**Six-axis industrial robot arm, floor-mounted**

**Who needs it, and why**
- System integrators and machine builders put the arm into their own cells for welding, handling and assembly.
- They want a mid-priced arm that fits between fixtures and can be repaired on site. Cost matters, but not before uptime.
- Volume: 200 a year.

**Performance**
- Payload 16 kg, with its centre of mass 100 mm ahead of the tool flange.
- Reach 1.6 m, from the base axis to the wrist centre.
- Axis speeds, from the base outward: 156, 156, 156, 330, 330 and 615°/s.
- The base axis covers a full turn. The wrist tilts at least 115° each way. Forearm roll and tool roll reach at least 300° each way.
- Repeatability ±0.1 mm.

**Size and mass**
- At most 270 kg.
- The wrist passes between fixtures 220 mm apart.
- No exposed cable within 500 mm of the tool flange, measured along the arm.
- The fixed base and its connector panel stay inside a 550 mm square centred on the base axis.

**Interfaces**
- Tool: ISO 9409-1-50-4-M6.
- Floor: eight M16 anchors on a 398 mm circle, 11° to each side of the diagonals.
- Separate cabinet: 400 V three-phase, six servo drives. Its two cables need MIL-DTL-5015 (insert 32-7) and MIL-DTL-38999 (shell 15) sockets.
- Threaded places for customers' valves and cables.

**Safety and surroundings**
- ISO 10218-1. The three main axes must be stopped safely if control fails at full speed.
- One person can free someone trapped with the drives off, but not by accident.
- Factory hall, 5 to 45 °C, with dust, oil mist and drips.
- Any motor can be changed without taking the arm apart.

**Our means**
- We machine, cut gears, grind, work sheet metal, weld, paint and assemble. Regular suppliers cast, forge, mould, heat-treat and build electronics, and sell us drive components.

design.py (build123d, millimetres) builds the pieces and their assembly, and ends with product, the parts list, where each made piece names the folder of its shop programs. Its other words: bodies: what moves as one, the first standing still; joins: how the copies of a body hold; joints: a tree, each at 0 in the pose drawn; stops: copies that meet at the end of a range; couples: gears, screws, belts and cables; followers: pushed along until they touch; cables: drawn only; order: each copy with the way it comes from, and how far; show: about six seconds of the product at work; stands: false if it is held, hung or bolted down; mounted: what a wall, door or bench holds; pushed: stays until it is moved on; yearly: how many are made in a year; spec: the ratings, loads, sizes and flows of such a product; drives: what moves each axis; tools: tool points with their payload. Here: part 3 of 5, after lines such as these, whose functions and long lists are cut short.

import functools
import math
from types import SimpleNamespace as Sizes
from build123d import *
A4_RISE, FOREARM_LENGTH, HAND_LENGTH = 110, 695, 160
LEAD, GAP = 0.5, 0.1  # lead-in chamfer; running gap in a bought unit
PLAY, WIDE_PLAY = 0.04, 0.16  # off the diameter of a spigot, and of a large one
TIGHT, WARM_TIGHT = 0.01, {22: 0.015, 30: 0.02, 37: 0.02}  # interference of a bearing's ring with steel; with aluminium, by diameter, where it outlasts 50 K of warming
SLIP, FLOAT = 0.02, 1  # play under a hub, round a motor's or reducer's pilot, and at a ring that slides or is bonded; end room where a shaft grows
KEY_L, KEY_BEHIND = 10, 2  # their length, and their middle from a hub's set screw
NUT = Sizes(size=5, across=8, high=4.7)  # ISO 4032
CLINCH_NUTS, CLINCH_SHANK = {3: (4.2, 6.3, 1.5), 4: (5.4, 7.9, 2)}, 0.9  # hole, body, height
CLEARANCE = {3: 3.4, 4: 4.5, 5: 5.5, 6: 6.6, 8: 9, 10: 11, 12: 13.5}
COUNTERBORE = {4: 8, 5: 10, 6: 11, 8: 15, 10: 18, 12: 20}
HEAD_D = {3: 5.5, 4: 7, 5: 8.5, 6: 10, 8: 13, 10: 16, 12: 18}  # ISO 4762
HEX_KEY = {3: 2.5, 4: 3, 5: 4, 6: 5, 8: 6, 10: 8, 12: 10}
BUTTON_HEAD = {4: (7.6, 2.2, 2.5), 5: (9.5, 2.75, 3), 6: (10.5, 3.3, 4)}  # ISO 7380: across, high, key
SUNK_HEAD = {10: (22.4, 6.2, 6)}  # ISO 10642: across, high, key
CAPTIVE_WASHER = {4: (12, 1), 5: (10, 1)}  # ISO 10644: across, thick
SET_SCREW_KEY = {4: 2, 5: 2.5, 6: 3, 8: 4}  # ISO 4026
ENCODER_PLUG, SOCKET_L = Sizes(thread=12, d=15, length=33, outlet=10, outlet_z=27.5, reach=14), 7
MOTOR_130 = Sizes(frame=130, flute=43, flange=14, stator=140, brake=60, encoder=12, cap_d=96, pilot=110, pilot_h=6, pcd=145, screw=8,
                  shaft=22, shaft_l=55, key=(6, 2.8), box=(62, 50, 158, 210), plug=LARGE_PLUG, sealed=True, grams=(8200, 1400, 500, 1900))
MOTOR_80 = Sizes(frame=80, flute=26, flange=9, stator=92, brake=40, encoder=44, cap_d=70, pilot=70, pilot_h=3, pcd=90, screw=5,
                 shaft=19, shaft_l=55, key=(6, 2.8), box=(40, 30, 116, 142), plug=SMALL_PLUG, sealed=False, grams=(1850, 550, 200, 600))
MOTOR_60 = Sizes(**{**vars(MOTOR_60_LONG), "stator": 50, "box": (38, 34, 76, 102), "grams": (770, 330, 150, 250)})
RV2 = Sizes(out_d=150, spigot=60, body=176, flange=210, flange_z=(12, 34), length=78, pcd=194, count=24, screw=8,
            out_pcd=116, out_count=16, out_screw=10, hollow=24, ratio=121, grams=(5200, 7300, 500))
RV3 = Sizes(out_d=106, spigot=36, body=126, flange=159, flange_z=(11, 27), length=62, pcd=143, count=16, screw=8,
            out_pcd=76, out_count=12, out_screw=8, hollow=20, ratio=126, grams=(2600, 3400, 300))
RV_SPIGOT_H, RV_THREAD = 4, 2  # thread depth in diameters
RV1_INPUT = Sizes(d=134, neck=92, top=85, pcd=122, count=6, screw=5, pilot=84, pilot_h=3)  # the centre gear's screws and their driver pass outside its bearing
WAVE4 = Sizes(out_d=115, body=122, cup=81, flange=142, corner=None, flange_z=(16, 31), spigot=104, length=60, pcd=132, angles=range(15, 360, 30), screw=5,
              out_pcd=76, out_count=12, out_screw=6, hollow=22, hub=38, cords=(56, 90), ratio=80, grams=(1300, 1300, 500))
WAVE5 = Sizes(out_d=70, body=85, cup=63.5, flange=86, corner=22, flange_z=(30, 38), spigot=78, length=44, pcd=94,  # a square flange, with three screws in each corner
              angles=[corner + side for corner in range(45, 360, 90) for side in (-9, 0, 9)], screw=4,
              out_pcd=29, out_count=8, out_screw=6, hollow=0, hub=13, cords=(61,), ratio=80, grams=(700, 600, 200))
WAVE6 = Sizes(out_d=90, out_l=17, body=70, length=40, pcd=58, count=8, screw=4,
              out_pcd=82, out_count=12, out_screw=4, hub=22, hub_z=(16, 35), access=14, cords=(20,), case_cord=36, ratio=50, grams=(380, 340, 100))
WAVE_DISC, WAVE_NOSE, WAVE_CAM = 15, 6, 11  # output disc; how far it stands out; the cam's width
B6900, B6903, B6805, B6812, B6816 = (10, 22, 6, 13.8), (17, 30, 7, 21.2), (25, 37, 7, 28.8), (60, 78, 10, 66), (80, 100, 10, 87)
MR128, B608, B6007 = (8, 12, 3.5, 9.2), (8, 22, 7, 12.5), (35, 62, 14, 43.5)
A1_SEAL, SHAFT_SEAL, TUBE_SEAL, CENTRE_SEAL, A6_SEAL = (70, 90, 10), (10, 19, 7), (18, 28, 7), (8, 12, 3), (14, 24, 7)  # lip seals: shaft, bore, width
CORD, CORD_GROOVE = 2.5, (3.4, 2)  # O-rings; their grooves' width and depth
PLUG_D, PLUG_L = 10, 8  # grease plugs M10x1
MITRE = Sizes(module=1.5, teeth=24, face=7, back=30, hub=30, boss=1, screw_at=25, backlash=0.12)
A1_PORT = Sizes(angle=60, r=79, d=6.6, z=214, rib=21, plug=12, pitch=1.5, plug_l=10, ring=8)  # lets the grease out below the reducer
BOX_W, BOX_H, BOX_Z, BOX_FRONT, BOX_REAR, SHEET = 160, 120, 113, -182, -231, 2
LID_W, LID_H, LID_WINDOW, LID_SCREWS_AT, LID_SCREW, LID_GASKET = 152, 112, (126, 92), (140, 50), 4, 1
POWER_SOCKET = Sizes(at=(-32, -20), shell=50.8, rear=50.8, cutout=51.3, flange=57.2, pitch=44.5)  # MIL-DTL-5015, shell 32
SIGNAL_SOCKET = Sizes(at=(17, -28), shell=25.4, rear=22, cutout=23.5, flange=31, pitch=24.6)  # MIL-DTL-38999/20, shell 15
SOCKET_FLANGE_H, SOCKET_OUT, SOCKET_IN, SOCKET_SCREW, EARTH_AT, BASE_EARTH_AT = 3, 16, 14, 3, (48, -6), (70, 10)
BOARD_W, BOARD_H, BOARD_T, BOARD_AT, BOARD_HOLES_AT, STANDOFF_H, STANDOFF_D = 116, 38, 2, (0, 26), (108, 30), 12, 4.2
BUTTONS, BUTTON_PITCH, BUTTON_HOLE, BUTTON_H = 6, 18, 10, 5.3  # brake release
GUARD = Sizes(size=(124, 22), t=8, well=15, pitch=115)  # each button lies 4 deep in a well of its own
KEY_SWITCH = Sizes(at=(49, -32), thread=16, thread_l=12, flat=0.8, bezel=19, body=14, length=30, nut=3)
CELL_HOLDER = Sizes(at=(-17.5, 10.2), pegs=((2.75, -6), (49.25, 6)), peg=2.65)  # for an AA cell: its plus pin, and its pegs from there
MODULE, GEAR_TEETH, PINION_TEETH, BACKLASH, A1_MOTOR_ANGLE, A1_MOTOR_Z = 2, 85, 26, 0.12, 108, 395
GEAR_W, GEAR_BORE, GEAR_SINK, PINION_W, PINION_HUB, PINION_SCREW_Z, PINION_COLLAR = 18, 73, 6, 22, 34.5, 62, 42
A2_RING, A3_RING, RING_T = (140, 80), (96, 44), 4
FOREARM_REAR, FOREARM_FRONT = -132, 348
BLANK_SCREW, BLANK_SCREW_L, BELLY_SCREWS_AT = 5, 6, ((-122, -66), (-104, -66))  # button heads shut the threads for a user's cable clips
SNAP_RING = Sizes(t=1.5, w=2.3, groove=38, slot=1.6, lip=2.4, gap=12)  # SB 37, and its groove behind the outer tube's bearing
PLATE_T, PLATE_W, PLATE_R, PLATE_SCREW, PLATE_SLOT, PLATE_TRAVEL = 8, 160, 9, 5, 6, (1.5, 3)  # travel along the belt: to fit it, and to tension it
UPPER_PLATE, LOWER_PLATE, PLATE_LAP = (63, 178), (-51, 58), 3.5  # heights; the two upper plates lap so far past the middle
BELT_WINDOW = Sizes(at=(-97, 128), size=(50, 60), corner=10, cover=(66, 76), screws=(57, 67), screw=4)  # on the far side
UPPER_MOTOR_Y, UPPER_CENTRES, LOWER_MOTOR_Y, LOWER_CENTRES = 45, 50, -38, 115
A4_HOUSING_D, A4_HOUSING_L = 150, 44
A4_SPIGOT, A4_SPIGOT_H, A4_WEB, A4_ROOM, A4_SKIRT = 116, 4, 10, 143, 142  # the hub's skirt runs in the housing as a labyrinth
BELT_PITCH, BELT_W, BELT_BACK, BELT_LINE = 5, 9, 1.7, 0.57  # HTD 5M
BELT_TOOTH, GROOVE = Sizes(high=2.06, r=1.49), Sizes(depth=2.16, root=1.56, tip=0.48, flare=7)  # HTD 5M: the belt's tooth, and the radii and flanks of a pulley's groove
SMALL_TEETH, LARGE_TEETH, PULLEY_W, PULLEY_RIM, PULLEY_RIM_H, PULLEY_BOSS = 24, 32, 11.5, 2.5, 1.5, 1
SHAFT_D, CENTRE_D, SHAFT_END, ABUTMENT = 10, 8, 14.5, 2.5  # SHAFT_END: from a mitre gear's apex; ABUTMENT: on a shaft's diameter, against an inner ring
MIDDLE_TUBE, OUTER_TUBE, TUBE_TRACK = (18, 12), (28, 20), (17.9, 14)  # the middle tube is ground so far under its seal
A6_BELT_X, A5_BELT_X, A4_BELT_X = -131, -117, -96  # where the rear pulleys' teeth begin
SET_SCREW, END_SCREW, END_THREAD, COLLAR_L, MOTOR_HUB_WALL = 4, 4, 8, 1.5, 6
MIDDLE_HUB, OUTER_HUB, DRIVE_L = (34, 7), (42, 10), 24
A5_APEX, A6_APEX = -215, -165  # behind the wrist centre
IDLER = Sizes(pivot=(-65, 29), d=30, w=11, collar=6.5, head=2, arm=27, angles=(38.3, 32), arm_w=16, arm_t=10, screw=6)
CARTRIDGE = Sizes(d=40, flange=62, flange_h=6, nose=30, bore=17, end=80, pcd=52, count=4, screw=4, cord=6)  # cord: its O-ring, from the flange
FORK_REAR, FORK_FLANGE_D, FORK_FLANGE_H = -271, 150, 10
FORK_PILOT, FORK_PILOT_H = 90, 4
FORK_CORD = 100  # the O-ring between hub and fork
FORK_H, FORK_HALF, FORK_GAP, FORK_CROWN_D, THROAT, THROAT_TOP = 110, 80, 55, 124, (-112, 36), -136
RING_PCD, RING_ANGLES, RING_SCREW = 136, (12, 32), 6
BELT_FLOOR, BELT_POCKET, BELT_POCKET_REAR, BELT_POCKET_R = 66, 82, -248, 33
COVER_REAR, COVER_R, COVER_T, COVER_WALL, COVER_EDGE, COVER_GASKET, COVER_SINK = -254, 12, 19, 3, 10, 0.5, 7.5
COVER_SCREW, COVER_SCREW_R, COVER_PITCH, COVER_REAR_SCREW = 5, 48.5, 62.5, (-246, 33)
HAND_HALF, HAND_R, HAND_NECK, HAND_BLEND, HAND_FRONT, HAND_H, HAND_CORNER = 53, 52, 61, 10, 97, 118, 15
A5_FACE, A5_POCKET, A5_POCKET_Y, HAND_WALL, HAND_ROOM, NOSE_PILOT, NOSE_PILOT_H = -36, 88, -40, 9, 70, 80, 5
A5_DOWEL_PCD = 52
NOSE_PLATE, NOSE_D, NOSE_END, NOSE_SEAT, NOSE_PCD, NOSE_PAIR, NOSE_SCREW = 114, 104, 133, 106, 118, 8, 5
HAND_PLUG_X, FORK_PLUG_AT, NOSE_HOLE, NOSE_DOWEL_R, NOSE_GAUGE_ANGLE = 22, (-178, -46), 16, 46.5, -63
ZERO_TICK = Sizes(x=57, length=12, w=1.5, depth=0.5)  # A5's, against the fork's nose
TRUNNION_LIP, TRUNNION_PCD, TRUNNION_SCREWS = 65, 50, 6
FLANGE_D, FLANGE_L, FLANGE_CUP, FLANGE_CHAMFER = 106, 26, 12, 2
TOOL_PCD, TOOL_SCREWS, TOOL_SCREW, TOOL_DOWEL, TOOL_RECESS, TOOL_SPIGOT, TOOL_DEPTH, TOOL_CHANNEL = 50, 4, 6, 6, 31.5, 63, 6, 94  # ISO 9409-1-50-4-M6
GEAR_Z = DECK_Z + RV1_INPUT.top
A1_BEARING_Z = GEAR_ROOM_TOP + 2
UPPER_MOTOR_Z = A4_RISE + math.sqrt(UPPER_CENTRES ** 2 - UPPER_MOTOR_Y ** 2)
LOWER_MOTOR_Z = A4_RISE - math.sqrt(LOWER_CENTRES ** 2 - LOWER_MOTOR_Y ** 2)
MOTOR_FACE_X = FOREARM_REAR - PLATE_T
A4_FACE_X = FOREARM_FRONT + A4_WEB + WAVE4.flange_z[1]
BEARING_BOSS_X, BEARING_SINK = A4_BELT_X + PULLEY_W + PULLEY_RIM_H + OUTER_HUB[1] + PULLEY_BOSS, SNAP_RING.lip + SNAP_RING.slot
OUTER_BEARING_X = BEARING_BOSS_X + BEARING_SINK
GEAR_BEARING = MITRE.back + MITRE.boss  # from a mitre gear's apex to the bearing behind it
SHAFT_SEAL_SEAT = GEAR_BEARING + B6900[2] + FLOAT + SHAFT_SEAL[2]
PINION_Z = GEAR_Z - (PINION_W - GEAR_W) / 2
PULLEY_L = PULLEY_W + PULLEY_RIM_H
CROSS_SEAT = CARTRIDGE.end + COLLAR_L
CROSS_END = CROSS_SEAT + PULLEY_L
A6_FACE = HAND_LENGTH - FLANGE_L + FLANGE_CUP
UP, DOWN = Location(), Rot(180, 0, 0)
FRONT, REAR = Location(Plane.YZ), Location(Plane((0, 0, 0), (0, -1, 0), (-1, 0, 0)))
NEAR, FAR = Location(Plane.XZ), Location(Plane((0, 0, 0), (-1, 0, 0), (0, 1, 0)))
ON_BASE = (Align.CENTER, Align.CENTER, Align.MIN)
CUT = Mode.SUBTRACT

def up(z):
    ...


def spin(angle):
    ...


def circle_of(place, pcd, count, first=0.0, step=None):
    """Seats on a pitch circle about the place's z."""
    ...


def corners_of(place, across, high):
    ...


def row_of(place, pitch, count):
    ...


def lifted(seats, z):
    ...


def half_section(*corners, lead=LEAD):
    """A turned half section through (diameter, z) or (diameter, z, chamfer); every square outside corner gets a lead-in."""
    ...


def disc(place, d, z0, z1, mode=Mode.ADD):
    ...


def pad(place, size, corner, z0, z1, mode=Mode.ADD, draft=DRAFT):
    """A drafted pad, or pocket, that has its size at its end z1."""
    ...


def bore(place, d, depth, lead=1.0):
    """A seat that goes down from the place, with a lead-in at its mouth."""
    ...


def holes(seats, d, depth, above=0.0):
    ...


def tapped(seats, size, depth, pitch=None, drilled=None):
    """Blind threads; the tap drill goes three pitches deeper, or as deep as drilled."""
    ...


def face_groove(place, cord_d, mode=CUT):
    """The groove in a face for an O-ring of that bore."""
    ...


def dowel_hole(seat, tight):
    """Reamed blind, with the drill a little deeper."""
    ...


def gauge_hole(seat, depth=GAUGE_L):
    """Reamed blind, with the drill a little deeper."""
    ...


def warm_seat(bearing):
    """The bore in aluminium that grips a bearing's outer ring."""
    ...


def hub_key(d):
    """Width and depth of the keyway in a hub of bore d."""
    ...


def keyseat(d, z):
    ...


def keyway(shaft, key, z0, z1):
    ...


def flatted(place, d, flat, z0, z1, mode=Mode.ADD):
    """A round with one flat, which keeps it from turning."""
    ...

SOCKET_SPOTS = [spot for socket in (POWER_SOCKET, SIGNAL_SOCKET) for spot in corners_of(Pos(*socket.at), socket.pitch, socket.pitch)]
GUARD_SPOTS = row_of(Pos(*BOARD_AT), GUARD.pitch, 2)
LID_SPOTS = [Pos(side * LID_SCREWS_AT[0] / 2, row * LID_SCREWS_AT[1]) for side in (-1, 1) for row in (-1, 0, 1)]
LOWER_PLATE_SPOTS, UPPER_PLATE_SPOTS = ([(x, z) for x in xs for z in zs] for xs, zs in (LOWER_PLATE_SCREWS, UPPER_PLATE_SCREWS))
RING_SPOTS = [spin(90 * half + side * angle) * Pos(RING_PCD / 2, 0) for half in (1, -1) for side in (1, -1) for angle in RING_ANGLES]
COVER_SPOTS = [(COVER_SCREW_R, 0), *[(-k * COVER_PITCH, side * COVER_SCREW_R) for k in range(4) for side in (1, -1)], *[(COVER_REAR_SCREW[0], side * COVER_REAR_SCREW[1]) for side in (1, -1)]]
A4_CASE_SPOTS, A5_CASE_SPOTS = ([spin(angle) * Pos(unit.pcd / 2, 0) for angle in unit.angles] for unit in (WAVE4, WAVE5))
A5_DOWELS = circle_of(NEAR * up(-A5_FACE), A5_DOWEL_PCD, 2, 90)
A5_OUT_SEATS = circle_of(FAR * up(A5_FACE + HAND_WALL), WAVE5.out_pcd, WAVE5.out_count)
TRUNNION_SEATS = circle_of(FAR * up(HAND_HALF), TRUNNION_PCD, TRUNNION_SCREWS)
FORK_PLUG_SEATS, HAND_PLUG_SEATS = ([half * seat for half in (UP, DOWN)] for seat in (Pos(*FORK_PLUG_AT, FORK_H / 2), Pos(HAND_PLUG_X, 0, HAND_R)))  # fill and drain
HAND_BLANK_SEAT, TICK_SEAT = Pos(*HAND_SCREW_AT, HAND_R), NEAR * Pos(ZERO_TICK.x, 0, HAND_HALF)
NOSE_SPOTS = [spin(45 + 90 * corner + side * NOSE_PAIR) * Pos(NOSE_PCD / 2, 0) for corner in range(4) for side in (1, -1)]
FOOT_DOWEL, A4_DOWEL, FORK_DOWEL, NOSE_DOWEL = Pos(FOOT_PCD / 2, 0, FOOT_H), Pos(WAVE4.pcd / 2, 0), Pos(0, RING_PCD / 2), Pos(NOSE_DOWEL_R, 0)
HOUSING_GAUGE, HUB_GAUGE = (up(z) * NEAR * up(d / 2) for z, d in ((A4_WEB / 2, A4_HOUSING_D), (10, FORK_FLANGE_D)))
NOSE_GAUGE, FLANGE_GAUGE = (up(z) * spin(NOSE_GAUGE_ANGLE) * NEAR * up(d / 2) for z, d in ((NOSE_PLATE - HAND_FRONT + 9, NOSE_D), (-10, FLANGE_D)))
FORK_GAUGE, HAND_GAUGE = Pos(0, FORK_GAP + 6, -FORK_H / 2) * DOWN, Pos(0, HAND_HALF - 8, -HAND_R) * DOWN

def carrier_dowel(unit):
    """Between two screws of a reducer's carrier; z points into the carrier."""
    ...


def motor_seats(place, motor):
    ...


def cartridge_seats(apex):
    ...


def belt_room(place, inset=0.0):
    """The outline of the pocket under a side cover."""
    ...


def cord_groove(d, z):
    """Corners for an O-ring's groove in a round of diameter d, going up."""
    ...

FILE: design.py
def make_lid_gasket():
    with BuildPart() as gasket:
        with BuildSketch():
            RectangleRounded(LID_W, LID_H, 5)
            RectangleRounded(*LID_WINDOW, 6, mode=CUT)
        extrude(amount=LID_GASKET)
        holes(lifted(LID_SPOTS, LID_GASKET), CLEARANCE[LID_SCREW], LID_GASKET)
    return gasket.part


def make_connector_lid():
    """Carries the two sockets, the earth stud, the key switch and the service board."""
    top = up(SHEET)
    with BuildPart() as lid:
        pad(UP, (LID_W, LID_H), 5, 0, SHEET, draft=0)
        holes(lifted(LID_SPOTS, SHEET), CLEARANCE[LID_SCREW], SHEET)
        for socket in (POWER_SOCKET, SIGNAL_SOCKET):
            holes([top * Pos(*socket.at)], socket.cutout, SHEET)
        holes(lifted(SOCKET_SPOTS + GUARD_SPOTS, SHEET), CLINCH_NUTS[SOCKET_SCREW][0], SHEET)
        flatted(Pos(*KEY_SWITCH.at), KEY_SWITCH.thread + 0.3, KEY_SWITCH.flat, 0, SHEET, CUT)
        holes([top * Pos(*EARTH_AT)], CLEARANCE[NUT.size], SHEET)
        holes(corners_of(top * Pos(*BOARD_AT), *BOARD_HOLES_AT), STANDOFF_D, SHEET)
        holes(row_of(top * Pos(*BOARD_AT), BUTTON_PITCH, BUTTONS), BUTTON_HOLE, SHEET)
    return lid.part


def make_button_guard():
    """Keeps a boot, a plug or a flat hand off the brake-release buttons."""
    with BuildPart() as guard:
        pad(UP, GUARD.size, 5, 0, GUARD.t, draft=0)
        holes(row_of(up(GUARD.t), BUTTON_PITCH, BUTTONS), GUARD.well, GUARD.t)
        holes(row_of(up(GUARD.t), GUARD.pitch, 2), CLEARANCE[SOCKET_SCREW], GUARD.t)
    return guard.part


def make_service_board():
    """Brake-release buttons and the encoders' back-up cell."""
    with BuildPart() as board:
        Box(BOARD_W, BOARD_H, BOARD_T, align=ON_BASE)
        holes(corners_of(up(BOARD_T), *BOARD_HOLES_AT), 3.2, BOARD_T)
        holes([Pos(*CELL_HOLDER.at, BOARD_T) * Pos(*peg) for peg in CELL_HOLDER.pegs], CELL_HOLDER.peg, BOARD_T)
    return board.part


# ================================================================ A1 gears
def involute(angle):
    return math.tan(angle) - angle


def spur_outline(teeth):
    """Involute teeth, 20 degrees, with a tooth on x."""
    pitch, pressure = MODULE * teeth / 2, math.radians(20)
    base, root, tip = pitch * math.cos(pressure), pitch - 1.25 * MODULE, pitch + MODULE
    radii = [root + (tip - root) * k / 5 for k in range(6)]
    half = [math.degrees((math.pi * MODULE / 2 - BACKLASH) / (2 * pitch) + involute(pressure) - involute(math.acos(min(base / r, 1)))) for r in radii]
    flanks = [[Vector(r, 0).rotate(Axis.Z, 360 * k / teeth + side * a) for r, a in zip(radii, half)][::-side] for k in range(teeth) for side in (-1, 1)]
    return Face(Wire([edge for a, b in zip(flanks, flanks[1:] + flanks[:1]) for edge in (Edge.make_spline(a), Edge.make_line(a[-1], b[0]))]))

def make_centre_gear():
    seat = A1_BEARING_Z - GEAR_Z
    with BuildPart() as gear:
        revolve(half_section((GEAR_BORE, -RV1_INPUT.pilot_h), (RV1_INPUT.pilot - PLAY, -RV1_INPUT.pilot_h), (RV1_INPUT.pilot - PLAY, 0), (MODULE * (GEAR_TEETH + 2) + 2, 0, 0),
                             (MODULE * (GEAR_TEETH + 2) + 2, GEAR_W, 0), (B6816[3] - 1, GEAR_W, 1), (B6816[3] - 1, seat), (B6816[0] + TIGHT, seat), (B6816[0] + TIGHT, seat + B6816[2]),
                             (GEAR_BORE, seat + B6816[2])), Axis.Z)
        seats = circle_of(up(GEAR_W), RV1_INPUT.pcd, RV1_INPUT.count)
        holes(seats, CLEARANCE[RV1_INPUT.screw], GEAR_W)
        holes(seats, COUNTERBORE[RV1_INPUT.screw], GEAR_SINK)
        extrude(up(-GEAR_W) * spur_outline(GEAR_TEETH), 4 * GEAR_W, dir=(0, 0, 1), mode=Mode.INTERSECT)
    return gear.part


def make_pinion():
    """A bearing just above its teeth takes the tooth force off the motor's shaft. Its outer ring slides in the tower, so motor, pinion and bearing lift out as one."""
    motor, seat = MOTOR_130, A1_BEARING_Z - PINION_Z
    top, outside = A1_MOTOR_Z - motor.pilot_h - 1 - PINION_Z, MODULE * (PINION_TEETH + 2) + 2
    with BuildPart() as pinion:
        revolve(half_section((motor.shaft, 0), (outside, 0, 0), (outside, PINION_W, 0), (PINION_COLLAR, PINION_W, 1), (PINION_COLLAR, seat), (B6007[0] + TIGHT, seat),
                             (B6007[0] + TIGHT, seat + B6007[2]), (PINION_HUB, seat + B6007[2] + 1), (PINION_HUB, top), (motor.shaft, top)), Axis.Z)
        keyway(motor.shaft, motor.key, 0, top)
        holes([up(PINION_SCREW_Z) * FAR * up(PINION_HUB / 2)], 6, PINION_HUB / 3)
        extrude(up(-1) * spur_outline(PINION_TEETH), top + 2, dir=(0, 0, 1), mode=Mode.INTERSECT)
    return pinion.part


# ================================================================ on the shoulder and the elbow
def screw_ring(ring, unit):
    """Spreads the load of the carrier screws on the aluminium arm."""
    with BuildPart() as part:
        with BuildSketch():
            Circle(ring[0] / 2)
            Circle(ring[1] / 2, mode=CUT)
        extrude(amount=RING_T)
        holes(circle_of(up(RING_T), unit.out_pcd, unit.out_count), CLEARANCE[unit.out_screw], RING_T)
    return part.part


def make_shoulder_ring():
    return screw_ring(A2_RING, RV2)


def make_elbow_ring():
    return screw_ring(A3_RING, RV3)


def tension_slots(spots, motor_at):
    """They lie along the belt, from the shafts' axis to the motor's."""
    along, (slack, taut) = (Vector(motor_at) - Vector(0, A4_RISE)).normalized(), PLATE_TRAVEL
    return [Pos(Vector(spot) + along * (slack - taut) / 2) * spin(math.degrees(math.atan2(along.Y, along.X))) for spot in spots]


def motor_plate(heights, spots, motor, motor_at, lapped=False):
    """Slides along its own belt to tension it. x runs across the forearm, y up from A3."""
    seat = Pos(*motor_at, PLATE_T)
    with BuildPart() as plate:
        pad(Pos(0, sum(heights) / 2), (PLATE_W, heights[1] - heights[0]), PLATE_R, 0, PLATE_T, draft=0)
        with BuildSketch():
            with Locations(*tension_slots(spots, motor_at)):
                SlotCenterToCenter(sum(PLATE_TRAVEL), PLATE_SLOT)
        extrude(amount=PLATE_T, mode=CUT)
        bore(seat, motor.pilot, PLATE_T, LEAD)
        holes(motor_seats(seat, motor), motor.screw, PLATE_T)
        if lapped:  # its twin is the same piece turned over, and their tongues keep the belt room shut
            split(bisect_by=Plane.YZ.offset(-PLATE_LAP), keep=Keep.TOP)
            with Locations(Pos(2 * PLATE_LAP, sum(heights) / 2, PLATE_T / 2 - GAP)):
                Box(PLATE_W, PLATE_W, PLATE_T, align=(Align.MAX, Align.CENTER, Align.MIN), mode=CUT)
            bore(Pos(*motor_at) * DOWN, motor.pilot, PLATE_T, LEAD)
    return plate.part


def make_upper_motor_plate():
    return motor_plate(UPPER_PLATE, UPPER_PLATE_SPOTS, MOTOR_60, (UPPER_MOTOR_Y, UPPER_MOTOR_Z), lapped=True)


def make_lower_motor_plate():
    return motor_plate(LOWER_PLATE, LOWER_PLATE_SPOTS, MOTOR_80, (-LOWER_MOTOR_Y, LOWER_MOTOR_Z))


def make_belt_cover():
    """Shuts the window of the belt room."""
    with BuildPart() as cover:
        pad(UP, BELT_WINDOW.cover, 4, 0, SHEET, draft=0)
        holes(corners_of(up(SHEET), *BELT_WINDOW.screws), CLEARANCE[BELT_WINDOW.screw], SHEET)
    return cover.part


# ================================================================ A4
def make_a4_housing():
    """A cup round the A4 reducer, whose screws go through its floor into the forearm."""
    with BuildPart() as housing:
        revolve(half_section((WAVE4.spigot, -A4_SPIGOT_H), (A4_SPIGOT - WIDE_PLAY, -A4_SPIGOT_H), (A4_SPIGOT - WIDE_PLAY, 0), (A4_HOUSING_D, 0), (A4_HOUSING_D, A4_HOUSING_L),
                             (A4_ROOM, A4_HOUSING_L), (A4_ROOM, A4_WEB), (WAVE4.spigot, A4_WEB)), Axis.Z)
        holes(lifted(A4_CASE_SPOTS, A4_WEB), CLEARANCE[WAVE4.screw], A4_WEB)
        dowel_hole(A4_DOWEL * DOWN, False)
        gauge_hole(HOUSING_GAUGE)
    return housing.part


def make_a4_hub():
    """From the A4 output to the fork; its nose bears, locates and seals the middle tube."""
    back, face = FOREARM_FRONT + A4_HOUSING_L + 0.5 - A4_FACE_X, FOREARM_LENGTH + FORK_REAR - A4_FACE_X
    pilot, end, skirt = face + FORK_PILOT_H, FOREARM_LENGTH + A5_APEX - GEAR_BEARING - A4_FACE_X, 1 - WAVE_NOSE
    nose, way, seat, floor = B6903[1] + 12, TUBE_SEAL[1] - 3, warm_seat(B6903), TUBE_SEAL_X - A4_FACE_X
    with BuildPart() as hub:
        revolve(half_section((way, 0), (WAVE4.out_d, 0), (WAVE4.out_d, skirt), (A4_SKIRT, skirt, 1), (A4_SKIRT, back), (FORK_FLANGE_D, back), (FORK_FLANGE_D, face),
                             (FORK_PILOT - PLAY, face), (FORK_PILOT - PLAY, pilot), (nose, pilot), (nose, end), (seat, end), (seat, end - B6903[2]),
                             (TUBE_SEAL[1], end - B6903[2], 0.3), (TUBE_SEAL[1], floor), (way, floor)), Axis.Z)
        face_groove(up(face), FORK_CORD)
        seats = circle_of(up(pilot), WAVE4.out_pcd, WAVE4.out_count)
        holes(seats, CLEARANCE[WAVE4.out_screw], pilot)
        holes(seats, COUNTERBORE[WAVE4.out_screw], pilot - WAVE_DISC)
        tapped([up(face) * spot for spot in RING_SPOTS], RING_SCREW, 13)
        dowel_hole(up(face) * FORK_DOWEL, True)
        gauge_hole(HUB_GAUGE)
    return hub.part


# ================================================================ shafts and pulleys
def tip_d(teeth):
    return round(teeth * BELT_PITCH / math.pi - 2 * BELT_LINE, 2)


def pulley_outline(teeth):
    """HTD 5M teeth, with a groove on x: a round root, flared flanks and rounded tips."""
    radius = tip_d(teeth) / 2
    foot = Vector(0, GROOVE.root).rotate(Axis.Z, GROOVE.flare)
    mouth = foot + Vector(GROOVE.depth, 0).rotate(Axis.Z, GROOVE.flare)
    with BuildSketch() as groove:
        with BuildLine():
            Polyline((foot.X, -foot.Y), (mouth.X, -mouth.Y), mouth, foot)
            ThreePointArc(foot, (-GROOVE.root, 0), (foot.X, -foot.Y))
        make_face()
    with BuildSketch() as outline:
        Circle(radius)
        with PolarLocations(radius - GROOVE.depth + GROOVE.root, teeth):
            add(groove.sketch, mode=CUT)
        fillet([v for v in outline.vertices() if abs(Vector(v).length - radius) < 1e-4], GROOVE.tip)
    return outline.sketch


def pulley(teeth, bore_d, hub, screw_z, key=None, screw_way=FRONT, seat=None, boss_l=0):
    """HTD 5M, with one rim; of steel, so that its keyway bears the reversing torque.
    z = 0 is the open end of the teeth; hub: diameter and length behind the rim; seat: a bearing in the open end; boss_l: what touches an inner ring."""
    tip, end = tip_d(teeth), PULLEY_L + hub[1]
    rim = round(tip + 2 * PULLEY_RIM)
    start = [(bore_d, seat[2] + 1), (seat[1] - 3, seat[2] + 1), (seat[1] - 3, seat[2]), (seat[1] - TIGHT, seat[2]), (seat[1] - TIGHT, 0)] if seat else [(bore_d, 0)]
    neck = [(hub[0], PULLEY_L), (hub[0], end)] if hub[1] else []
    finish = [(bore_d + ABUTMENT, end), (bore_d + ABUTMENT, end + boss_l, 0), (bore_d, end + boss_l, 0.3)] if boss_l else [(bore_d, end)]
    with BuildPart() as wheel:
        revolve(half_section(*start, (tip + 1, 0, 2 * LEAD), (tip + 1, PULLEY_W), (rim, PULLEY_W, 0), (rim, PULLEY_L), *neck, *finish), Axis.Z)
        with BuildSketch():
            Circle(rim)
            add(pulley_outline(teeth), mode=CUT)
        extrude(amount=PULLEY_W, mode=CUT)
        holes([up(screw_z) * screw_way * up(rim / 2)], SET_SCREW, rim / 2 - bore_d / 4)
        keyway(bore_d, key or hub_key(bore_d), 0, end + boss_l)
    return wheel.part


MIDDLE_SCREW_Z, OUTER_SCREW_Z = (PULLEY_L + hub[1] / 2 for hub in (MIDDLE_HUB, OUTER_HUB))


def make_shaft_pulley():
    return pulley(SMALL_TEETH, SHAFT_D, (0, 0), PULLEY_W / 2)


def make_centre_pulley():
    return pulley(SMALL_TEETH, CENTRE_D, (0, 0), PULLEY_W / 2)


def make_middle_pulley():
    return pulley(SMALL_TEETH, B6903[0], MIDDLE_HUB, MIDDLE_SCREW_Z, seat=B608)


def make_outer_pulley():
    return pulley(LARGE_TEETH, B6805[0], OUTER_HUB, OUTER_SCREW_Z, seat=B6903, boss_l=PULLEY_BOSS + BEARING_SINK)


def motor_hub(motor, belt_x):
    """The hub that reaches back to the motor's collar, and the place of its set screw."""
    length = belt_x - PULLEY_RIM_H - (MOTOR_FACE_X + motor.pilot_h + 1)
    return (motor.shaft + 2 * MOTOR_HUB_WALL, length), PULLEY_L + length - 8 if length > 12 else PULLEY_W / 2


def make_a4_motor_pulley():
    return pulley(LARGE_TEETH, MOTOR_80.shaft, *motor_hub(MOTOR_80, A4_BELT_X), MOTOR_80.key, FAR)


def make_a5_motor_pulley():
    return pulley(SMALL_TEETH, MOTOR_60.shaft, *motor_hub(MOTOR_60, A5_BELT_X), MOTOR_60.key, FAR)


def make_a6_motor_pulley():
    return pulley(SMALL_TEETH, MOTOR_60.shaft, *motor_hub(MOTOR_60, A6_BELT_X), MOTOR_60.key, FAR)


def shaft(steps, bore_d, keys, end_screw=False):
    """steps: (diameter, from, to), with square shoulders, and a lead-in where the A6 seal goes on; keys: the middles of its two keyseats."""
    start, end = steps[0][1], steps[-1][2]
    with BuildPart() as part:
        revolve(half_section((bore_d, start), *[(d, z, LEAD * (z in (start, end) or (d, z) == (A6_SEAL[0] - SLIP, z1))) for d, z0, z1 in steps for z in (z0, z1)], (bore_d, end)), Axis.Z)
        for z in keys:
            keyseat(round(steps[0][0]), z)
        if end_screw:
            tapped([up(end)], END_SCREW, END_THREAD)
    return part.part


# The three concentric shafts count z from A3. Each is located by one bearing and floats at its other end, since the forearm grows 0.2 more than they do:
# the outer tube at the rear, the middle tube and the centre shaft beside their mitre gears.
GENERATOR_X, TUBE_GEAR_X, CENTRE_GEAR_X = A4_FACE_X - WAVE4.length, FOREARM_LENGTH + A5_APEX - GEAR_BEARING, FOREARM_LENGTH + A6_APEX + GEAR_BEARING
TUBE_SEAL_X, TUBE_TRACK_X = TUBE_GEAR_X - B6903[2] - FLOAT - TUBE_SEAL[2], TUBE_GEAR_X - B6903[2] - TUBE_TRACK[1]
OUTER_STEPS = ((B6805[0] - SLIP, A4_BELT_X + B6903[2] + FLOAT, OUTER_BEARING_X + B6805[2]), (OUTER_TUBE[0], OUTER_BEARING_X + B6805[2], GENERATOR_X - FLOAT),
               (B6805[0] - SLIP, GENERATOR_X - FLOAT, GENERATOR_X + DRIVE_L))
MIDDLE_STEPS = ((B6903[0] - SLIP, A5_BELT_X + B608[2] + FLOAT, A4_BELT_X + B6903[2] + FLOAT), (MIDDLE_TUBE[0], A4_BELT_X + B6903[2] + FLOAT, TUBE_TRACK_X),
                (TUBE_TRACK[0], TUBE_TRACK_X, TUBE_GEAR_X - B6903[2]), (B6903[0] - SLIP, TUBE_GEAR_X - B6903[2], FOREARM_LENGTH + A5_APEX - SHAFT_END))
CENTRE_STEPS = ((CENTRE_D - SLIP, A6_BELT_X, CENTRE_GEAR_X + B608[2]),)  # ground bar, f7
MITRE_KEY = MITRE.screw_at - KEY_BEHIND
OUTER_KEYS = (A4_BELT_X + OUTER_SCREW_Z - KEY_BEHIND, GENERATOR_X + DRIVE_L / 2)
MIDDLE_KEYS = (A5_BELT_X + MIDDLE_SCREW_Z - KEY_BEHIND, FOREARM_LENGTH + A5_APEX - MITRE_KEY)
CENTRE_KEYS = (A6_BELT_X + PULLEY_L / 2, FOREARM_LENGTH + A6_APEX + MITRE_KEY)
# The short shafts count z from their mitre gear's apex. Each slides into its two bearings up to its collar, and is ground where a seal runs.
INPUT_SEAT, INPUT_END = A6_FACE - WAVE6.hub_z[1], A6_FACE - WAVE6.hub_z[0] - LEAD
CROSS_STEPS = ((SHAFT_D - SLIP, SHAFT_END, CARTRIDGE.end), (SHAFT_D + ABUTMENT, CARTRIDGE.end, CROSS_SEAT), (SHAFT_D - SLIP, CROSS_SEAT, CROSS_END))
INPUT_STEPS = (*CROSS_STEPS[:2], (A6_SEAL[0] - SLIP, CROSS_SEAT, INPUT_SEAT), (SHAFT_D - SLIP, INPUT_SEAT, INPUT_END))
CROSS_KEYS, INPUT_KEYS = ((MITRE_KEY, (steps[-1][1] + steps[-1][2]) / 2) for steps in (CROSS_STEPS, INPUT_STEPS))


def make_outer_tube():
    return shaft(OUTER_STEPS, OUTER_TUBE[1], OUTER_KEYS)


def make_middle_tube():
    """Of honed tube, in which the centre shaft's steady bearing slides."""
    return shaft(MIDDLE_STEPS, MIDDLE_TUBE[1], MIDDLE_KEYS)


def make_centre_shaft():
    """With a bearing at half its span it whirls at about 7,000 rpm, and runs at 5,125."""
    return shaft(CENTRE_STEPS, 0, CENTRE_KEYS, end_screw=True)


def make_cross_shaft():
    return shaft(CROSS_STEPS, 0, CROSS_KEYS)


def make_a6_input_shaft():
    return shaft(INPUT_STEPS, 0, INPUT_KEYS, end_screw=True)


def bearing_sleeve(outside, spots, seat):
    """Holds a short shaft in two bearings, in bores of the diameter seat, with a lip seal between them and an O-ring on its spigot; z counts from the mitre gear's apex."""
    c, width, shoulder = CARTRIDGE, B6900[2], outside[0][1]
    top = BELT_FLOOR + c.flange_h
    with BuildPart() as sleeve:
        revolve(half_section((seat, GEAR_BEARING), (c.d - PLAY, GEAR_BEARING, 1), *cord_groove(c.d - PLAY, shoulder - c.cord), *outside, (c.nose, top), (c.nose, c.end), (seat, c.end),
                             (seat, c.end - width), (c.bore, c.end - width), (c.bore, SHAFT_SEAL_SEAT, 0), (SHAFT_SEAL[1], SHAFT_SEAL_SEAT), (SHAFT_SEAL[1], GEAR_BEARING + width),
                             (seat, GEAR_BEARING + width)), Axis.Z)
        holes([up(top) * spot for spot in spots], CLEARANCE[c.screw], top - shoulder)
    return sleeve.part


def make_cartridge():
    c = CARTRIDGE
    return bearing_sleeve(((c.d - PLAY, BELT_FLOOR), (c.flange, BELT_FLOOR), (c.flange, BELT_FLOOR + c.flange_h)), circle_of(UP, c.pcd, c.count, 45), warm_seat(B6900))


def make_trunnion():
    """The far pivot of A5, with the A6 drive passing through it; its bearing floats in the fork."""
    c = CARTRIDGE
    return bearing_sleeve(((c.d - PLAY, HAND_HALF), (B6812[0] + TIGHT, HAND_HALF), (B6812[0] + TIGHT, BELT_FLOOR), (TRUNNION_LIP, BELT_FLOOR), (TRUNNION_LIP, BELT_FLOOR + c.flange_h)),
                          circle_of(UP, TRUNNION_PCD, TRUNNION_SCREWS), B6900[1] - TIGHT)


def make_idler_arm():
    """Carries an idler at its origin, and is swung about its screw until the wrist belt is tight."""
    with BuildPart() as arm:
        with BuildSketch():
            with Locations((IDLER.arm / 2, 0)):
                SlotCenterToCenter(IDLER.arm, IDLER.arm_w)
        extrude(amount=IDLER.arm_t)
        holes([up(IDLER.arm_t)], IDLER.screw, IDLER.arm_t)
        holes([Pos(IDLER.arm, 0, IDLER.arm_t)], CLEARANCE[IDLER.screw], IDLER.arm_t)
    return arm.part


# ================================================================ wrist
def cover_outline():
    with BuildSketch() as outline:
        Rectangle(-COVER_REAR, FORK_H, align=(Align.MAX, Align.CENTER))
        fillet(outline.vertices().group_by(Axis.X)[0], COVER_R)
        Circle(FORK_H / 2)
    return outline.sketch


def make_wrist_cover():
    with BuildPart() as cover:
        extrude(cover_outline(), COVER_T)
        fillet(cover.edges().group_by(Axis.Z)[-1], COVER_EDGE)
        extrude(belt_room(UP, COVER_WALL), COVER_T - COVER_WALL, mode=CUT)
        seats = [Pos(*spot, COVER_T) for spot in COVER_SPOTS]
        holes(seats, CLEARANCE[COVER_SCREW], COVER_T)
        holes(seats, COUNTERBORE[COVER_SCREW], COVER_SINK)
    return cover.part


def make_cover_gasket():
    with BuildPart() as gasket:
        extrude(cover_outline(), COVER_GASKET)
        extrude(belt_room(UP), COVER_GASKET, mode=CUT)
        holes([Pos(*spot, COVER_GASKET) for spot in COVER_SPOTS], CLEARANCE[COVER_SCREW], COVER_GASKET)
    return gasket.part


def hand_outline():
    """Seen from the side: round about A5, and blended into the block that carries the nose."""
    with BuildSketch(Plane.XZ) as outline:
        with Locations((HAND_NECK, 0)):
            Rectangle(HAND_FRONT - HAND_NECK, HAND_H, align=(Align.MIN, Align.CENTER))
            with GridLocations(1, 2 * (HAND_R + HAND_BLEND), 1, 2):
                Circle(HAND_BLEND, mode=CUT)
        Rectangle(HAND_NECK, 2 * HAND_R, align=(Align.MIN, Align.CENTER))
        Circle(HAND_R)
    return outline.sketch


def make_tilting_housing():
    face = FRONT * up(HAND_FRONT)
    with BuildPart() as housing:
        extrude(hand_outline(), HAND_HALF, both=True)
        with BuildSketch(Plane(face)) as corners:
            Rectangle(2 * HAND_H, 2 * HAND_H)
            RectangleRounded(2 * HAND_HALF, HAND_H, HAND_CORNER, mode=CUT)
        extrude(corners.sketch, HAND_NECK - HAND_FRONT, mode=CUT)
        # The A5 output on the near side, the trunnion on the far one
        disc(NEAR, A5_POCKET, -A5_POCKET_Y, HAND_HALF, CUT)
        bore(NEAR * up(-A5_POCKET_Y), WAVE5.out_d, A5_FACE - A5_POCKET_Y, LEAD)
        bore(FAR * up(HAND_HALF), CARTRIDGE.d, HAND_HALF - A5_FACE - HAND_WALL)
        holes(A5_OUT_SEATS, CLEARANCE[WAVE5.out_screw], HAND_WALL)
        for seat in A5_DOWELS:
            dowel_hole(seat, True)
        tapped(TRUNNION_SEATS, CARTRIDGE.screw, 13)
        gauge_hole(HAND_GAUGE)
        # The A6 input and the nose
        bore(face, NOSE_PILOT, NOSE_PILOT_H + LEAD, LEAD)
        disc(FRONT, HAND_ROOM, BELT_FLOOR, HAND_FRONT, CUT)
        bore(FRONT * up(BELT_FLOOR), CARTRIDGE.d, BELT_FLOOR - 4)
        tapped(cartridge_seats(FRONT), CARTRIDGE.screw, 12)
        tapped([face * spot for spot in NOSE_SPOTS], NOSE_SCREW, 15)
        dowel_hole(face * NOSE_DOWEL, True)
        holes(HAND_PLUG_SEATS, PLUG_D, HAND_R - CARTRIDGE.d / 4)
        # Zero mark, and the thread for a cable clip
        with BuildSketch(Plane(TICK_SEAT)):
            SlotOverall(ZERO_TICK.length, ZERO_TICK.w)
        extrude(amount=-ZERO_TICK.depth, mode=CUT)
        tapped([HAND_BLANK_SEAT], BLANK_SCREW, BLANK_SCREW_L + 1)
    return housing.part


def make_wrist_nose():
    """Carries the A6 reducer and the seal behind it; z = 0 lies on the tilting housing."""
    plate, end, seat = NOSE_PLATE - HAND_FRONT, NOSE_END - HAND_FRONT, NOSE_SEAT - HAND_FRONT
    relief = A6_FACE - WAVE6.out_l - 2 - HAND_FRONT
    with BuildPart() as nose:
        pad(UP, (2 * HAND_HALF, HAND_H), HAND_CORNER, 0, plate, draft=0)
        revolve(half_section((0, -NOSE_PILOT_H), (NOSE_PILOT - PLAY, -NOSE_PILOT_H), (NOSE_PILOT - PLAY, 1), (NOSE_D, 1, 0), (NOSE_D, end), (0, end)), Axis.Z)
        disc(UP, WAVE6.out_d + 2, relief, end, CUT)
        bore(up(relief), WAVE6.body, relief - seat, LEAD)
        bore(up(seat), A6_SEAL[1], A6_SEAL[2] + FLOAT, LEAD)
        holes([up(seat)], NOSE_HOLE, seat + NOSE_PILOT_H)
        holes(circle_of(up(seat), WAVE6.pcd, WAVE6.count), CLEARANCE[WAVE6.screw], seat + NOSE_PILOT_H)
        holes([up(plate) * spot for spot in NOSE_SPOTS], CLEARANCE[NOSE_SCREW], plate)
        dowel_hole(NOSE_DOWEL * DOWN, False)
        gauge_hole(NOSE_GAUGE)
    return nose.part


def make_tool_flange():
    """ISO 9409-1-50-4-M6; the channel round its spigot takes the heads of the screw ring."""
    web = FLANGE_CUP - FLANGE_L
    with BuildPart() as flange:
        revolve(half_section((0, web), (WAVE6.out_d, web), (WAVE6.out_d, -FLANGE_L), (FLANGE_D, -FLANGE_L), (FLANGE_D, 0, FLANGE_CHAMFER),
                             (TOOL_RECESS, 0), (TOOL_RECESS, -TOOL_DEPTH), (0, -TOOL_DEPTH)), Axis.Z)
        revolve(half_section((TOOL_SPIGOT - PLAY, -TOOL_DEPTH), (TOOL_CHANNEL, -TOOL_DEPTH), (TOOL_CHANNEL, 0), (TOOL_SPIGOT - PLAY - 2 * LEAD, 0), (TOOL_SPIGOT - PLAY, -LEAD), lead=0), Axis.Z, mode=CUT)
        holes(circle_of(UP, WAVE6.out_pcd, WAVE6.out_count), CLEARANCE[WAVE6.out_screw], -web)
        holes(circle_of(UP, TOOL_PCD, TOOL_SCREWS, 45), TOOL_SCREW, -web)
        holes(circle_of(UP, TOOL_PCD, 1, 90), TOOL_DOWEL, -web)
        gauge_hole(FLANGE_GAUGE)
    return flange.part


# ================================================================ bought parts
def turned(*corners, lead=0.0):
    with BuildPart() as part:
        revolve(half_section(*corners, lead=lead), Axis.Z)
    return part.part

@functools.cache
def screw(standard, size, length):
    """ISO4762 cap, ISO10644 cap with captive washer, ISO7380 button head, ISO10642 countersunk or ISO4026 set screw, or a DIN 906 plug; the shank points down."""
    tip, sunk = min(0.12 * size, 0.6), 0
    with BuildPart() as part:
        if standard == "ISO4762":
            top, key, head = size, HEX_KEY[size], [(HEAD_D[size], 0), (HEAD_D[size], size, size / 10)]
        elif standard == "ISO10644":
            d, thick = CAPTIVE_WASHER[size]
            top, key, head = thick + size, HEX_KEY[size], [(d, 0), (d, thick), (HEAD_D[size], thick), (HEAD_D[size], thick + size, size / 10)]
        elif standard == "ISO7380":
            d, top, key = BUTTON_HEAD[size]
            head = [(d, 0), (d, 0.2 * top), (0.78 * d, 0.66 * top), (0.46 * d, top)]
        elif standard == "ISO10642":
            d, sunk, key = SUNK_HEAD[size]
            top, head = 0, [(d, 0)]
        else:
            top, key, head = 0, SET_SCREW_KEY.get(size, size / 2), []
        revolve(half_section((0, -length), (size, -length, tip), (size, -sunk), *head, (0, top), lead=0), Axis.Z)
        with BuildSketch(Plane.XY.offset(top)):
            RegularPolygon(key / 2, 6, major_radius=False)
        extrude(amount=-0.55 * (top or min(size, length)), mode=CUT)
    return part.part


@functools.cache
def inner_ring(bearing):
    bore_d, _, width, land = bearing
    return turned((bore_d, 0, 0.3), (land, 0), (land, width), (bore_d, width, 0.3))


@functools.cache
def outer_ring(bearing):
    _, outside, width, land = bearing
    return turned((land + 0.6, 0), (outside, 0, 0.3), (outside, width, 0.3), (land + 0.6, width))


def floating_rings(bearing):
    """Inner and outer ring of a bearing whose balls alone locate its outer ring. They are drawn as one ring."""
    _, _, width, land = bearing
    return inner_ring(bearing) + up(width / 2) * Torus(land / 2, width / 4), outer_ring(bearing) - up(width / 2) * Torus(land / 2, width / 4 + GAP)


def snap_ring():
    """Of flat wire, as it lies in its groove."""
    with BuildPart() as ring:
        with BuildSketch():
            Circle(SNAP_RING.groove / 2)
            Circle(SNAP_RING.groove / 2 - SNAP_RING.w, mode=CUT)
            Rectangle(SNAP_RING.groove, SNAP_RING.gap, align=(Align.MIN, Align.CENTER), mode=CUT)
        extrude(amount=SNAP_RING.t)
    return ring.part


def shaft_seal(shaft_d, bore_d, width):
    """Its open side, toward the grease, is up; its lip is drawn a little into the shaft."""
    t = (bore_d - shaft_d) / 10
    return turned((shaft_d + t, 0), (bore_d, 0, t / 4), (bore_d, width, t / 4), (bore_d - 2 * t, width), (bore_d - 2 * t, t), (shaft_d + 3 * t, t), (shaft_d + 2 * t, 0.9 * width),
                  (shaft_d + 0.75 * t, 0.9 * width), (shaft_d - 0.4, 0.75 * width), (shaft_d + t, width / 3))


@functools.cache
def o_ring(bore_d):
    with BuildPart() as ring:
        Torus((bore_d + CORD) / 2, CORD / 2)
    return ring.part


def motor_body(motor, z0, z1):
    with BuildSketch(Plane.XY.offset(z0)) as section:
        Rectangle(motor.frame, motor.frame)
        with GridLocations(motor.frame, motor.frame, 2, 2):
            RectangleRounded(motor.frame - 2 * motor.flute, motor.frame - 2 * motor.flute, motor.frame / 16, mode=CUT)
        chamfer([v for v in section.vertices() if abs(max(abs(v.X), abs(v.Y)) - motor.frame / 2) < 1e-6], motor.frame / 30)
    extrude(section.sketch, z1 - z0)


def rotor_corners(motor, gap=0.0):
    """The rotor from its collar up: magnets, brake disc and encoder disc on one shaft."""
    neck, core = motor.shaft + 4 + 2 * gap, 0.5 * motor.frame + 8 * gap
    brake, code = motor.stator + motor.brake / 2, motor.stator + motor.brake + motor.encoder / 2
    discs = ((core, motor.flange + 8, motor.stator - 10), (core + 0.1 * motor.frame, brake - 3, brake + 3), (0.6 * motor.cap_d + 8 * gap, code - 1, code + 1))
    return [(neck, -motor.pilot_h - 1), *[corner for d, z0, z1 in discs for corner in ((neck, z0 - gap), (d, z0 - gap), (d, z1 + gap), (neck, z1 + gap))][:-1], (0, code + 1 + gap)]


def motor_parts(motor):
    """Stator, brake, encoder with its plug box, and rotor; the flange lies on z = 0 and the shaft points down."""
    end, pilot = motor.stator + motor.brake, motor.pilot - SLIP
    width, high, box_from, box_to = motor.box
    room = turned((0, -motor.pilot_h - 1), *rotor_corners(motor, GAP))
    with BuildPart() as stator:
        pad(UP, (motor.frame, motor.frame), motor.frame / 10, 0, motor.flange, draft=0)
        motor_body(motor, motor.flange, motor.stator)
        revolve(half_section((0, -motor.pilot_h), (pilot, -motor.pilot_h), *(cord_groove(pilot, -motor.pilot_h / 2) if motor.sealed else ()), (pilot, 0, 0), (0, 0)), Axis.Z)
        holes(motor_seats(up(motor.flange), motor), CLEARANCE[motor.screw], motor.flange)
        add(room, mode=CUT)
    with BuildPart() as brake:
        motor_body(motor, motor.stator, end)
        add(room, mode=CUT)
    with BuildPart() as encoder:
        revolve(half_section((0, end), (motor.cap_d, end, 0), (motor.cap_d, end + motor.encoder, motor.frame / 16), (0, end + motor.encoder)), Axis.Z)
        pad(Pos((motor.frame + high) / 2, 0), (high, width), 4, box_from, box_to, draft=0)
        pad(Pos(motor.frame / 2 - 6, 0), (motor.frame / 3, width - 10), 2, end, min(box_to, end + motor.encoder), draft=0)
        for seat, plug in motor_sockets(motor):
            disc(seat, plug.thread, 0, SOCKET_L)
            disc(seat, plug.thread - 3, 1, SOCKET_L, CUT)
            pad(seat * Pos(plug.thread / 2 - 1.5, 0), (2, 2), 0.5, 1, SOCKET_L - 1, draft=0)
        add(room, mode=CUT)
    with BuildPart() as rotor:
        revolve(half_section((0, -motor.shaft_l), (motor.shaft - PLAY / 2, -motor.shaft_l, 1), (motor.shaft - PLAY / 2, -motor.pilot_h - 1), *rotor_corners(motor), lead=0), Axis.Z)
        with Locations(up(3 - motor.shaft_l)):
            Box(motor.shaft / 2 + motor.key[1] - 0.3, motor.key[0] - PLAY, motor.shaft_l - motor.pilot_h - 7, align=(Align.MIN, Align.CENTER, Align.MIN))
    return Sizes(stator=stator.part, brake=brake.part, encoder=encoder.part, rotor=rotor.part)


def motor_sockets(motor):
    """The keyed sockets for power and encoder, each with its plug."""
    width, high, _, box_to = motor.box
    return [(Pos(motor.frame / 2 + high - motor.plug.d / 2 - 3, side * width / 4, box_to), plug) for side, plug in ((-1, motor.plug), (1, ENCODER_PLUG))]


def angle_plug(plug):
    """Its cable leaves along x."""
    with BuildPart() as part:
        revolve(half_section((plug.thread, 0), (plug.d, 0), (plug.d, plug.length, 1.5), (0, plug.length), (0, SOCKET_L + LEAD), (plug.thread, SOCKET_L + LEAD), lead=0.3), Axis.Z)
        disc(up(plug.outlet_z) * FRONT, plug.outlet, plug.thread / 2 + 0.2, plug.reach)
        disc(up(plug.outlet_z) * FRONT, plug.outlet - 4, 0, plug.reach)
    return part.part


def cycloid_parts(unit, motor=None, motor_z=0):
    """Case, carrier and input gear of a two-stage cycloidal reducer."""
    (f0, f1), length, body, out = unit.flange_z, unit.length, unit.body - SLIP, unit.out_d
    r0, r1, top = 0.45 * length, 0.7 * length, length - 5
    neck, foot = (unit.hollow, length / 2) if motor else (RV1_INPUT.neck, 0.6 * length)
    bore_d, (width, depth), cord_d = 0 if motor else GEAR_BORE, CORD_GROOVE, unit.spigot + 8
    with BuildPart() as case:
        revolve(half_section((out + 2 * GAP, 3), (body, 3), (body, f0), (unit.flange, f0), (unit.flange, f1), (body, f1), *cord_groove(body, f1 + 7), (body, length, 1),
                             (out + 2 * GAP, length), (out + 2 * GAP, r1), (out - 10, r1), (out - 10, r0), (out + 2 * GAP, r0)), Axis.Z)
        holes(circle_of(up(f1), unit.pcd, unit.count), CLEARANCE[unit.screw], f1 - f0)
    with BuildPart() as carrier:
        revolve(half_section((unit.hollow, -RV_SPIGOT_H), (unit.spigot - PLAY, -RV_SPIGOT_H, LEAD), (unit.spigot - PLAY, 0), (cord_d - 1, 0), (cord_d - 1, depth), (cord_d - 1 + 2 * width, depth),
                             (cord_d - 1 + 2 * width, 0), (out, 0, LEAD), (out, r0 - GAP), (out - 10 - 2 * GAP, r0 - GAP), (out - 10 - 2 * GAP, r1 + GAP), (out, r1 + GAP), (out, top),
                             (neck + 2 * GAP, top), (neck + 2 * GAP, foot + 8 + GAP), (neck + 8 + 2 * GAP, foot + 8 + GAP), (neck + 8 + 2 * GAP, foot - GAP), (unit.hollow, foot - GAP), lead=0), Axis.Z)
        holes(circle_of(DOWN, unit.out_pcd, unit.out_count), unit.out_screw, RV_THREAD * unit.out_screw)
        dowel_hole(carrier_dowel(unit) * DOWN, False)
        if not motor:  # grease port
            port = spin(A1_PORT.angle - 15) * Pos(A1_PORT.r, 0) * DOWN
            holes([port], A1_PORT.d, top)
            holes([port], A1_PORT.d + 2 * width, depth)
    stem = ((bore_d, foot), (neck + 8, foot), (neck + 8, foot + 8), (neck, foot + 8))
    with BuildPart() as gear:
        if motor:
            mouth, floor = motor_z - motor.pilot_h - 1, motor_z - motor.shaft_l - 2
            revolve(half_section(*stem, (neck, floor - 6), (motor.shaft + 14, floor - 6), (motor.shaft + 14, mouth), (motor.shaft, mouth, 1), (motor.shaft, floor), (0, floor), lead=0), Axis.Z)
            keyway(motor.shaft, motor.key, floor, mouth)
        else:
            c = RV1_INPUT
            revolve(half_section(*stem, (neck, length + 2), (c.d, length + 2), (c.d, c.top), (c.pilot, c.top, LEAD), (c.pilot, c.top - c.pilot_h - LEAD), (bore_d, c.top - c.pilot_h - LEAD), lead=0), Axis.Z)
            holes(circle_of(up(c.top), c.pcd, c.count), c.screw, RV_THREAD * c.screw)
    return Sizes(case=case.part, carrier=carrier.part, gear=gear.part)


def keyed_bore(d, z0, z1):
    disc(UP, d, z0, z1, CUT)
    keyway(d, hub_key(d), z0, z1)


def wave_parts(unit, spots):
    """Rigid spline, output with its flexspline, and wave generator of a sealed strain-wave unit, whose input runs in bearings of its own."""
    (f0, f1), length, out, cup, lid = unit.flange_z, unit.length, unit.out_d - PLAY, unit.cup, unit.length - 5
    body, spigot = unit.body - PLAY, unit.spigot - PLAY
    with BuildPart() as case:
        pad(UP, (unit.flange, unit.flange), unit.corner, f0, f1, draft=0) if unit.corner else disc(UP, unit.flange, f0, f1)
        disc(UP, cup + 2, f0, f1, CUT)
        revolve(half_section((out + 2 * GAP, WAVE_NOSE), (body, WAVE_NOSE, LEAD), (body, f1), (spigot, f1), (spigot, length, LEAD), (unit.hub + 2 * GAP, length),
                             (unit.hub + 2 * GAP, lid), (cup + 2 * GAP, lid), (cup + 2 * GAP, WAVE_DISC + GAP), (out + 2 * GAP, WAVE_DISC + GAP), (out + 2 * GAP, 12), (out - 4, 12), (out - 4, 9),
                             (out + 2 * GAP, 9), lead=0), Axis.Z)
        holes(lifted(spots, f1), CLEARANCE[unit.screw], f1 - f0)
    with BuildPart() as output:
        revolve(half_section((unit.hollow, 0), (out, 0, LEAD), (out, 9 - GAP), (out - 4 - 2 * GAP, 9 - GAP), (out - 4 - 2 * GAP, 12 + GAP), (out, 12 + GAP), (out, WAVE_DISC), (cup, WAVE_DISC),
                             (cup, lid - 1), (cup - 2, lid - 1), (cup - 2, WAVE_DISC), (unit.hollow, WAVE_DISC), lead=0), Axis.Z)
        holes(circle_of(DOWN, unit.out_pcd, unit.out_count), unit.out_screw, WAVE_DISC - 2)
        for cord_d in unit.cords:
            face_groove(DOWN, cord_d)
        for seat in circle_of(DOWN, A5_DOWEL_PCD, 2, 90) * (not unit.hollow):
            dowel_hole(seat, False)
    cam = ((0, WAVE_DISC + GAP), (unit.hub, WAVE_DISC + GAP), (unit.hub, lid - WAVE_CAM), (cup - 2 - 2 * GAP, lid - WAVE_CAM), (cup - 2 - 2 * GAP, lid - GAP), (unit.hub, lid - GAP))
    with BuildPart() as generator:
        if unit.hollow:
            revolve(half_section(*cam, (unit.hub, length), (0, length), lead=0), Axis.Z)
            keyed_bore(B6805[0], 0, length)
        else:
            shoulder, end = CROSS_SEAT + A5_FACE, CROSS_END + A5_FACE
            revolve(half_section(*cam, (unit.hub, shoulder), (SHAFT_D - SLIP, shoulder), (SHAFT_D - SLIP, end, LEAD), (0, end), lead=0), Axis.Z)
            keyseat(SHAFT_D, (shoulder + end) / 2)
    return Sizes(case=case.part, output=output.part, generator=generator.part)


def hat_wave_parts(unit):
    """The same for the A6 unit, whose output ring runs round its case; its generator is screwed to the input shaft through a hole in the output."""
    body, length, cup, lid, (h0, h1) = unit.body - PLAY, unit.length, unit.pcd - 10, unit.length - 4, unit.hub_z
    with BuildPart() as case:
        revolve(half_section((cup + 2 * GAP, 3 + GAP), (body, 3 + GAP), (body, 8), (body - 4, 8), (body - 4, 12), (body, 12), (body, length, LEAD), (NOSE_HOLE, length), (NOSE_HOLE, lid),
                             (cup + 2 * GAP, lid), lead=0), Axis.Z)
        holes(circle_of(up(length), unit.pcd, unit.count), unit.screw, 13)
        face_groove(up(length), unit.case_cord)
    with BuildPart() as output:
        revolve(half_section((unit.access, 0), (unit.out_d - PLAY, 0, LEAD), (unit.out_d - PLAY, unit.out_l), (body + 2 * GAP, unit.out_l), (body + 2 * GAP, 12 - GAP), (body - 4 + 2 * GAP, 12 - GAP),
                             (body - 4 + 2 * GAP, 8 + GAP), (body + 2 * GAP, 8 + GAP), (body + 2 * GAP, 3), (cup, 3), (cup, lid - 1), (cup - 2, lid - 1), (cup - 2, 10), (unit.access, 10), lead=0), Axis.Z)
        holes(circle_of(DOWN, unit.out_pcd, unit.out_count), unit.out_screw, 10)
        face_groove(DOWN, *unit.cords)
    with BuildPart() as generator:
        revolve(half_section((0, h0), (unit.hub, h0), (unit.hub, h1 - WAVE_CAM), (cup - 2 - 2 * GAP, h1 - WAVE_CAM), (cup - 2 - 2 * GAP, h1), (0, h1), lead=0), Axis.Z)
        keyed_bore(SHAFT_D, h0, h1)
    return Sizes(case=case.part, output=output.part, generator=generator.part)


def mitre_gear(bore_d):
    """A stock mitre gear with its apex at the origin, and a tooth, its keyway and its set screw on x."""
    m, pressure, boss_d = MITRE.module, math.radians(20), bore_d + ABUTMENT
    pitch = m * MITRE.teeth / 2
    cone = pitch * math.sqrt(2)
    on_back = lambda rise, side=0: Vector(pitch + rise / math.sqrt(2), side, pitch - rise / math.sqrt(2))
    small, tip, root = 1 - MITRE.face / cone, on_back(m), on_back(-2 * m)
    flank = []
    for radius in (cone + f * m for f in (-1.2, -0.6, 0, 0.55, 1.15)):
        half = (math.pi * m / 2 + MITRE.backlash) / (2 * cone) - involute(pressure) + involute(math.acos(min(cone * math.cos(pressure) / radius, 1)))
        flank.append((radius * math.cos(half) - cone, radius * math.sin(half)))
    outline = [on_back(rise, side) for rise, side in flank] + [on_back(rise, -side) for rise, side in flank[::-1]]
    space = Solid.make_loft([Wire.make_polygon([p * f for p in outline]) for f in (small - 0.1, 1.05)], ruled=True)
    with BuildPart() as gear:
        revolve(half_section((bore_d, root.Z * small, 0.3), (2 * root.X * small, root.Z * small), (2 * tip.X * small, tip.Z * small), (2 * tip.X, tip.Z), (MITRE.hub, 2 * pitch - MITRE.hub / 2),
                             (MITRE.hub, MITRE.back), (boss_d, MITRE.back), (boss_d, GEAR_BEARING), (bore_d, GEAR_BEARING, 0.3), lead=0), Axis.Z)
        holes([up(MITRE.screw_at) * FRONT * up(MITRE.hub / 2)], SET_SCREW, MITRE.hub / 2 - bore_d / 4)
        keyway(bore_d, hub_key(bore_d), 0, GEAR_BEARING)
        with PolarLocations(0, MITRE.teeth, 180 / MITRE.teeth):
            add(space, mode=CUT)
    return gear.part


def belt_spans(wheels, grow):
    """Start and end of each free span round wheels (centre, radius) that are listed anticlockwise; an idler on the belt's back has a negative radius."""
    spans = []
    for (a, ra), (b, rb) in zip(wheels, wheels[1:] + wheels[:1]):
        out = (b - a).normalized().rotate(Axis.Z, -math.degrees(math.acos((ra - rb) / (b - a).length)))
        spans.append((a + out * (ra + grow), b + out * (rb + grow)))
    return spans


def belt(teeth, centres, idler=None):
    """An HTD 5M belt round two like pulleys, the second on x. Its teeth are drawn on the free spans only."""
    radius = tip_d(teeth) / 2
    wheels = [(Vector(), radius), *([(Vector(idler), -IDLER.d / 2 - BELT_BACK)] if idler else []), (Vector(centres, 0), radius)]
    with BuildPart() as band:
        with BuildSketch():
            for grow, mode in ((BELT_BACK, Mode.ADD), (0, CUT)):
                spans = belt_spans(wheels, grow)
                with BuildLine():
                    for (start, end), (onward, _) in zip(spans, spans[1:] + spans[:1]):
                        Line(start, end)
                        TangentArc(end, onward, tangent=end - start)
                make_face(mode=mode)
            for start, end in belt_spans(wheels, BELT_TOOTH.r - BELT_TOOTH.high):
                count, along = int(((end - start).length - 1.3 * radius) / BELT_PITCH), (end - start).normalized()
                with Locations(*[(start + end) / 2 + along * (k - (count - 1) / 2) * BELT_PITCH for k in range(count)]):
                    Circle(BELT_TOOTH.r)
        extrude(amount=BELT_W)
    return band.part


def idler_parts():
    """Stud and roller of a belt idler; z = 0 lies on its arm."""
    axle, low, high = IDLER.screw + 2, IDLER.collar, IDLER.collar + IDLER.w
    with BuildPart() as stud:
        revolve(half_section((0, 1 - IDLER.arm_t), (IDLER.screw, 1 - IDLER.arm_t, 0.6), (IDLER.screw, 0), (axle + 4, 0), (axle + 4, low), (axle, low), (axle, high), (axle + 4, high),
                             (axle + 4, high + IDLER.head, LEAD), (0, high + IDLER.head), lead=0), Axis.Z)
        with BuildSketch(Plane.XY.offset(high + IDLER.head)):
            RegularPolygon(SET_SCREW_KEY[axle] / 2, 6, major_radius=False)
        extrude(amount=-3, mode=CUT)
    return stud.part, turned((axle + GAP, low + GAP), (IDLER.d, low + GAP, LEAD), (IDLER.d, high - GAP, LEAD), (axle + GAP, high - GAP))
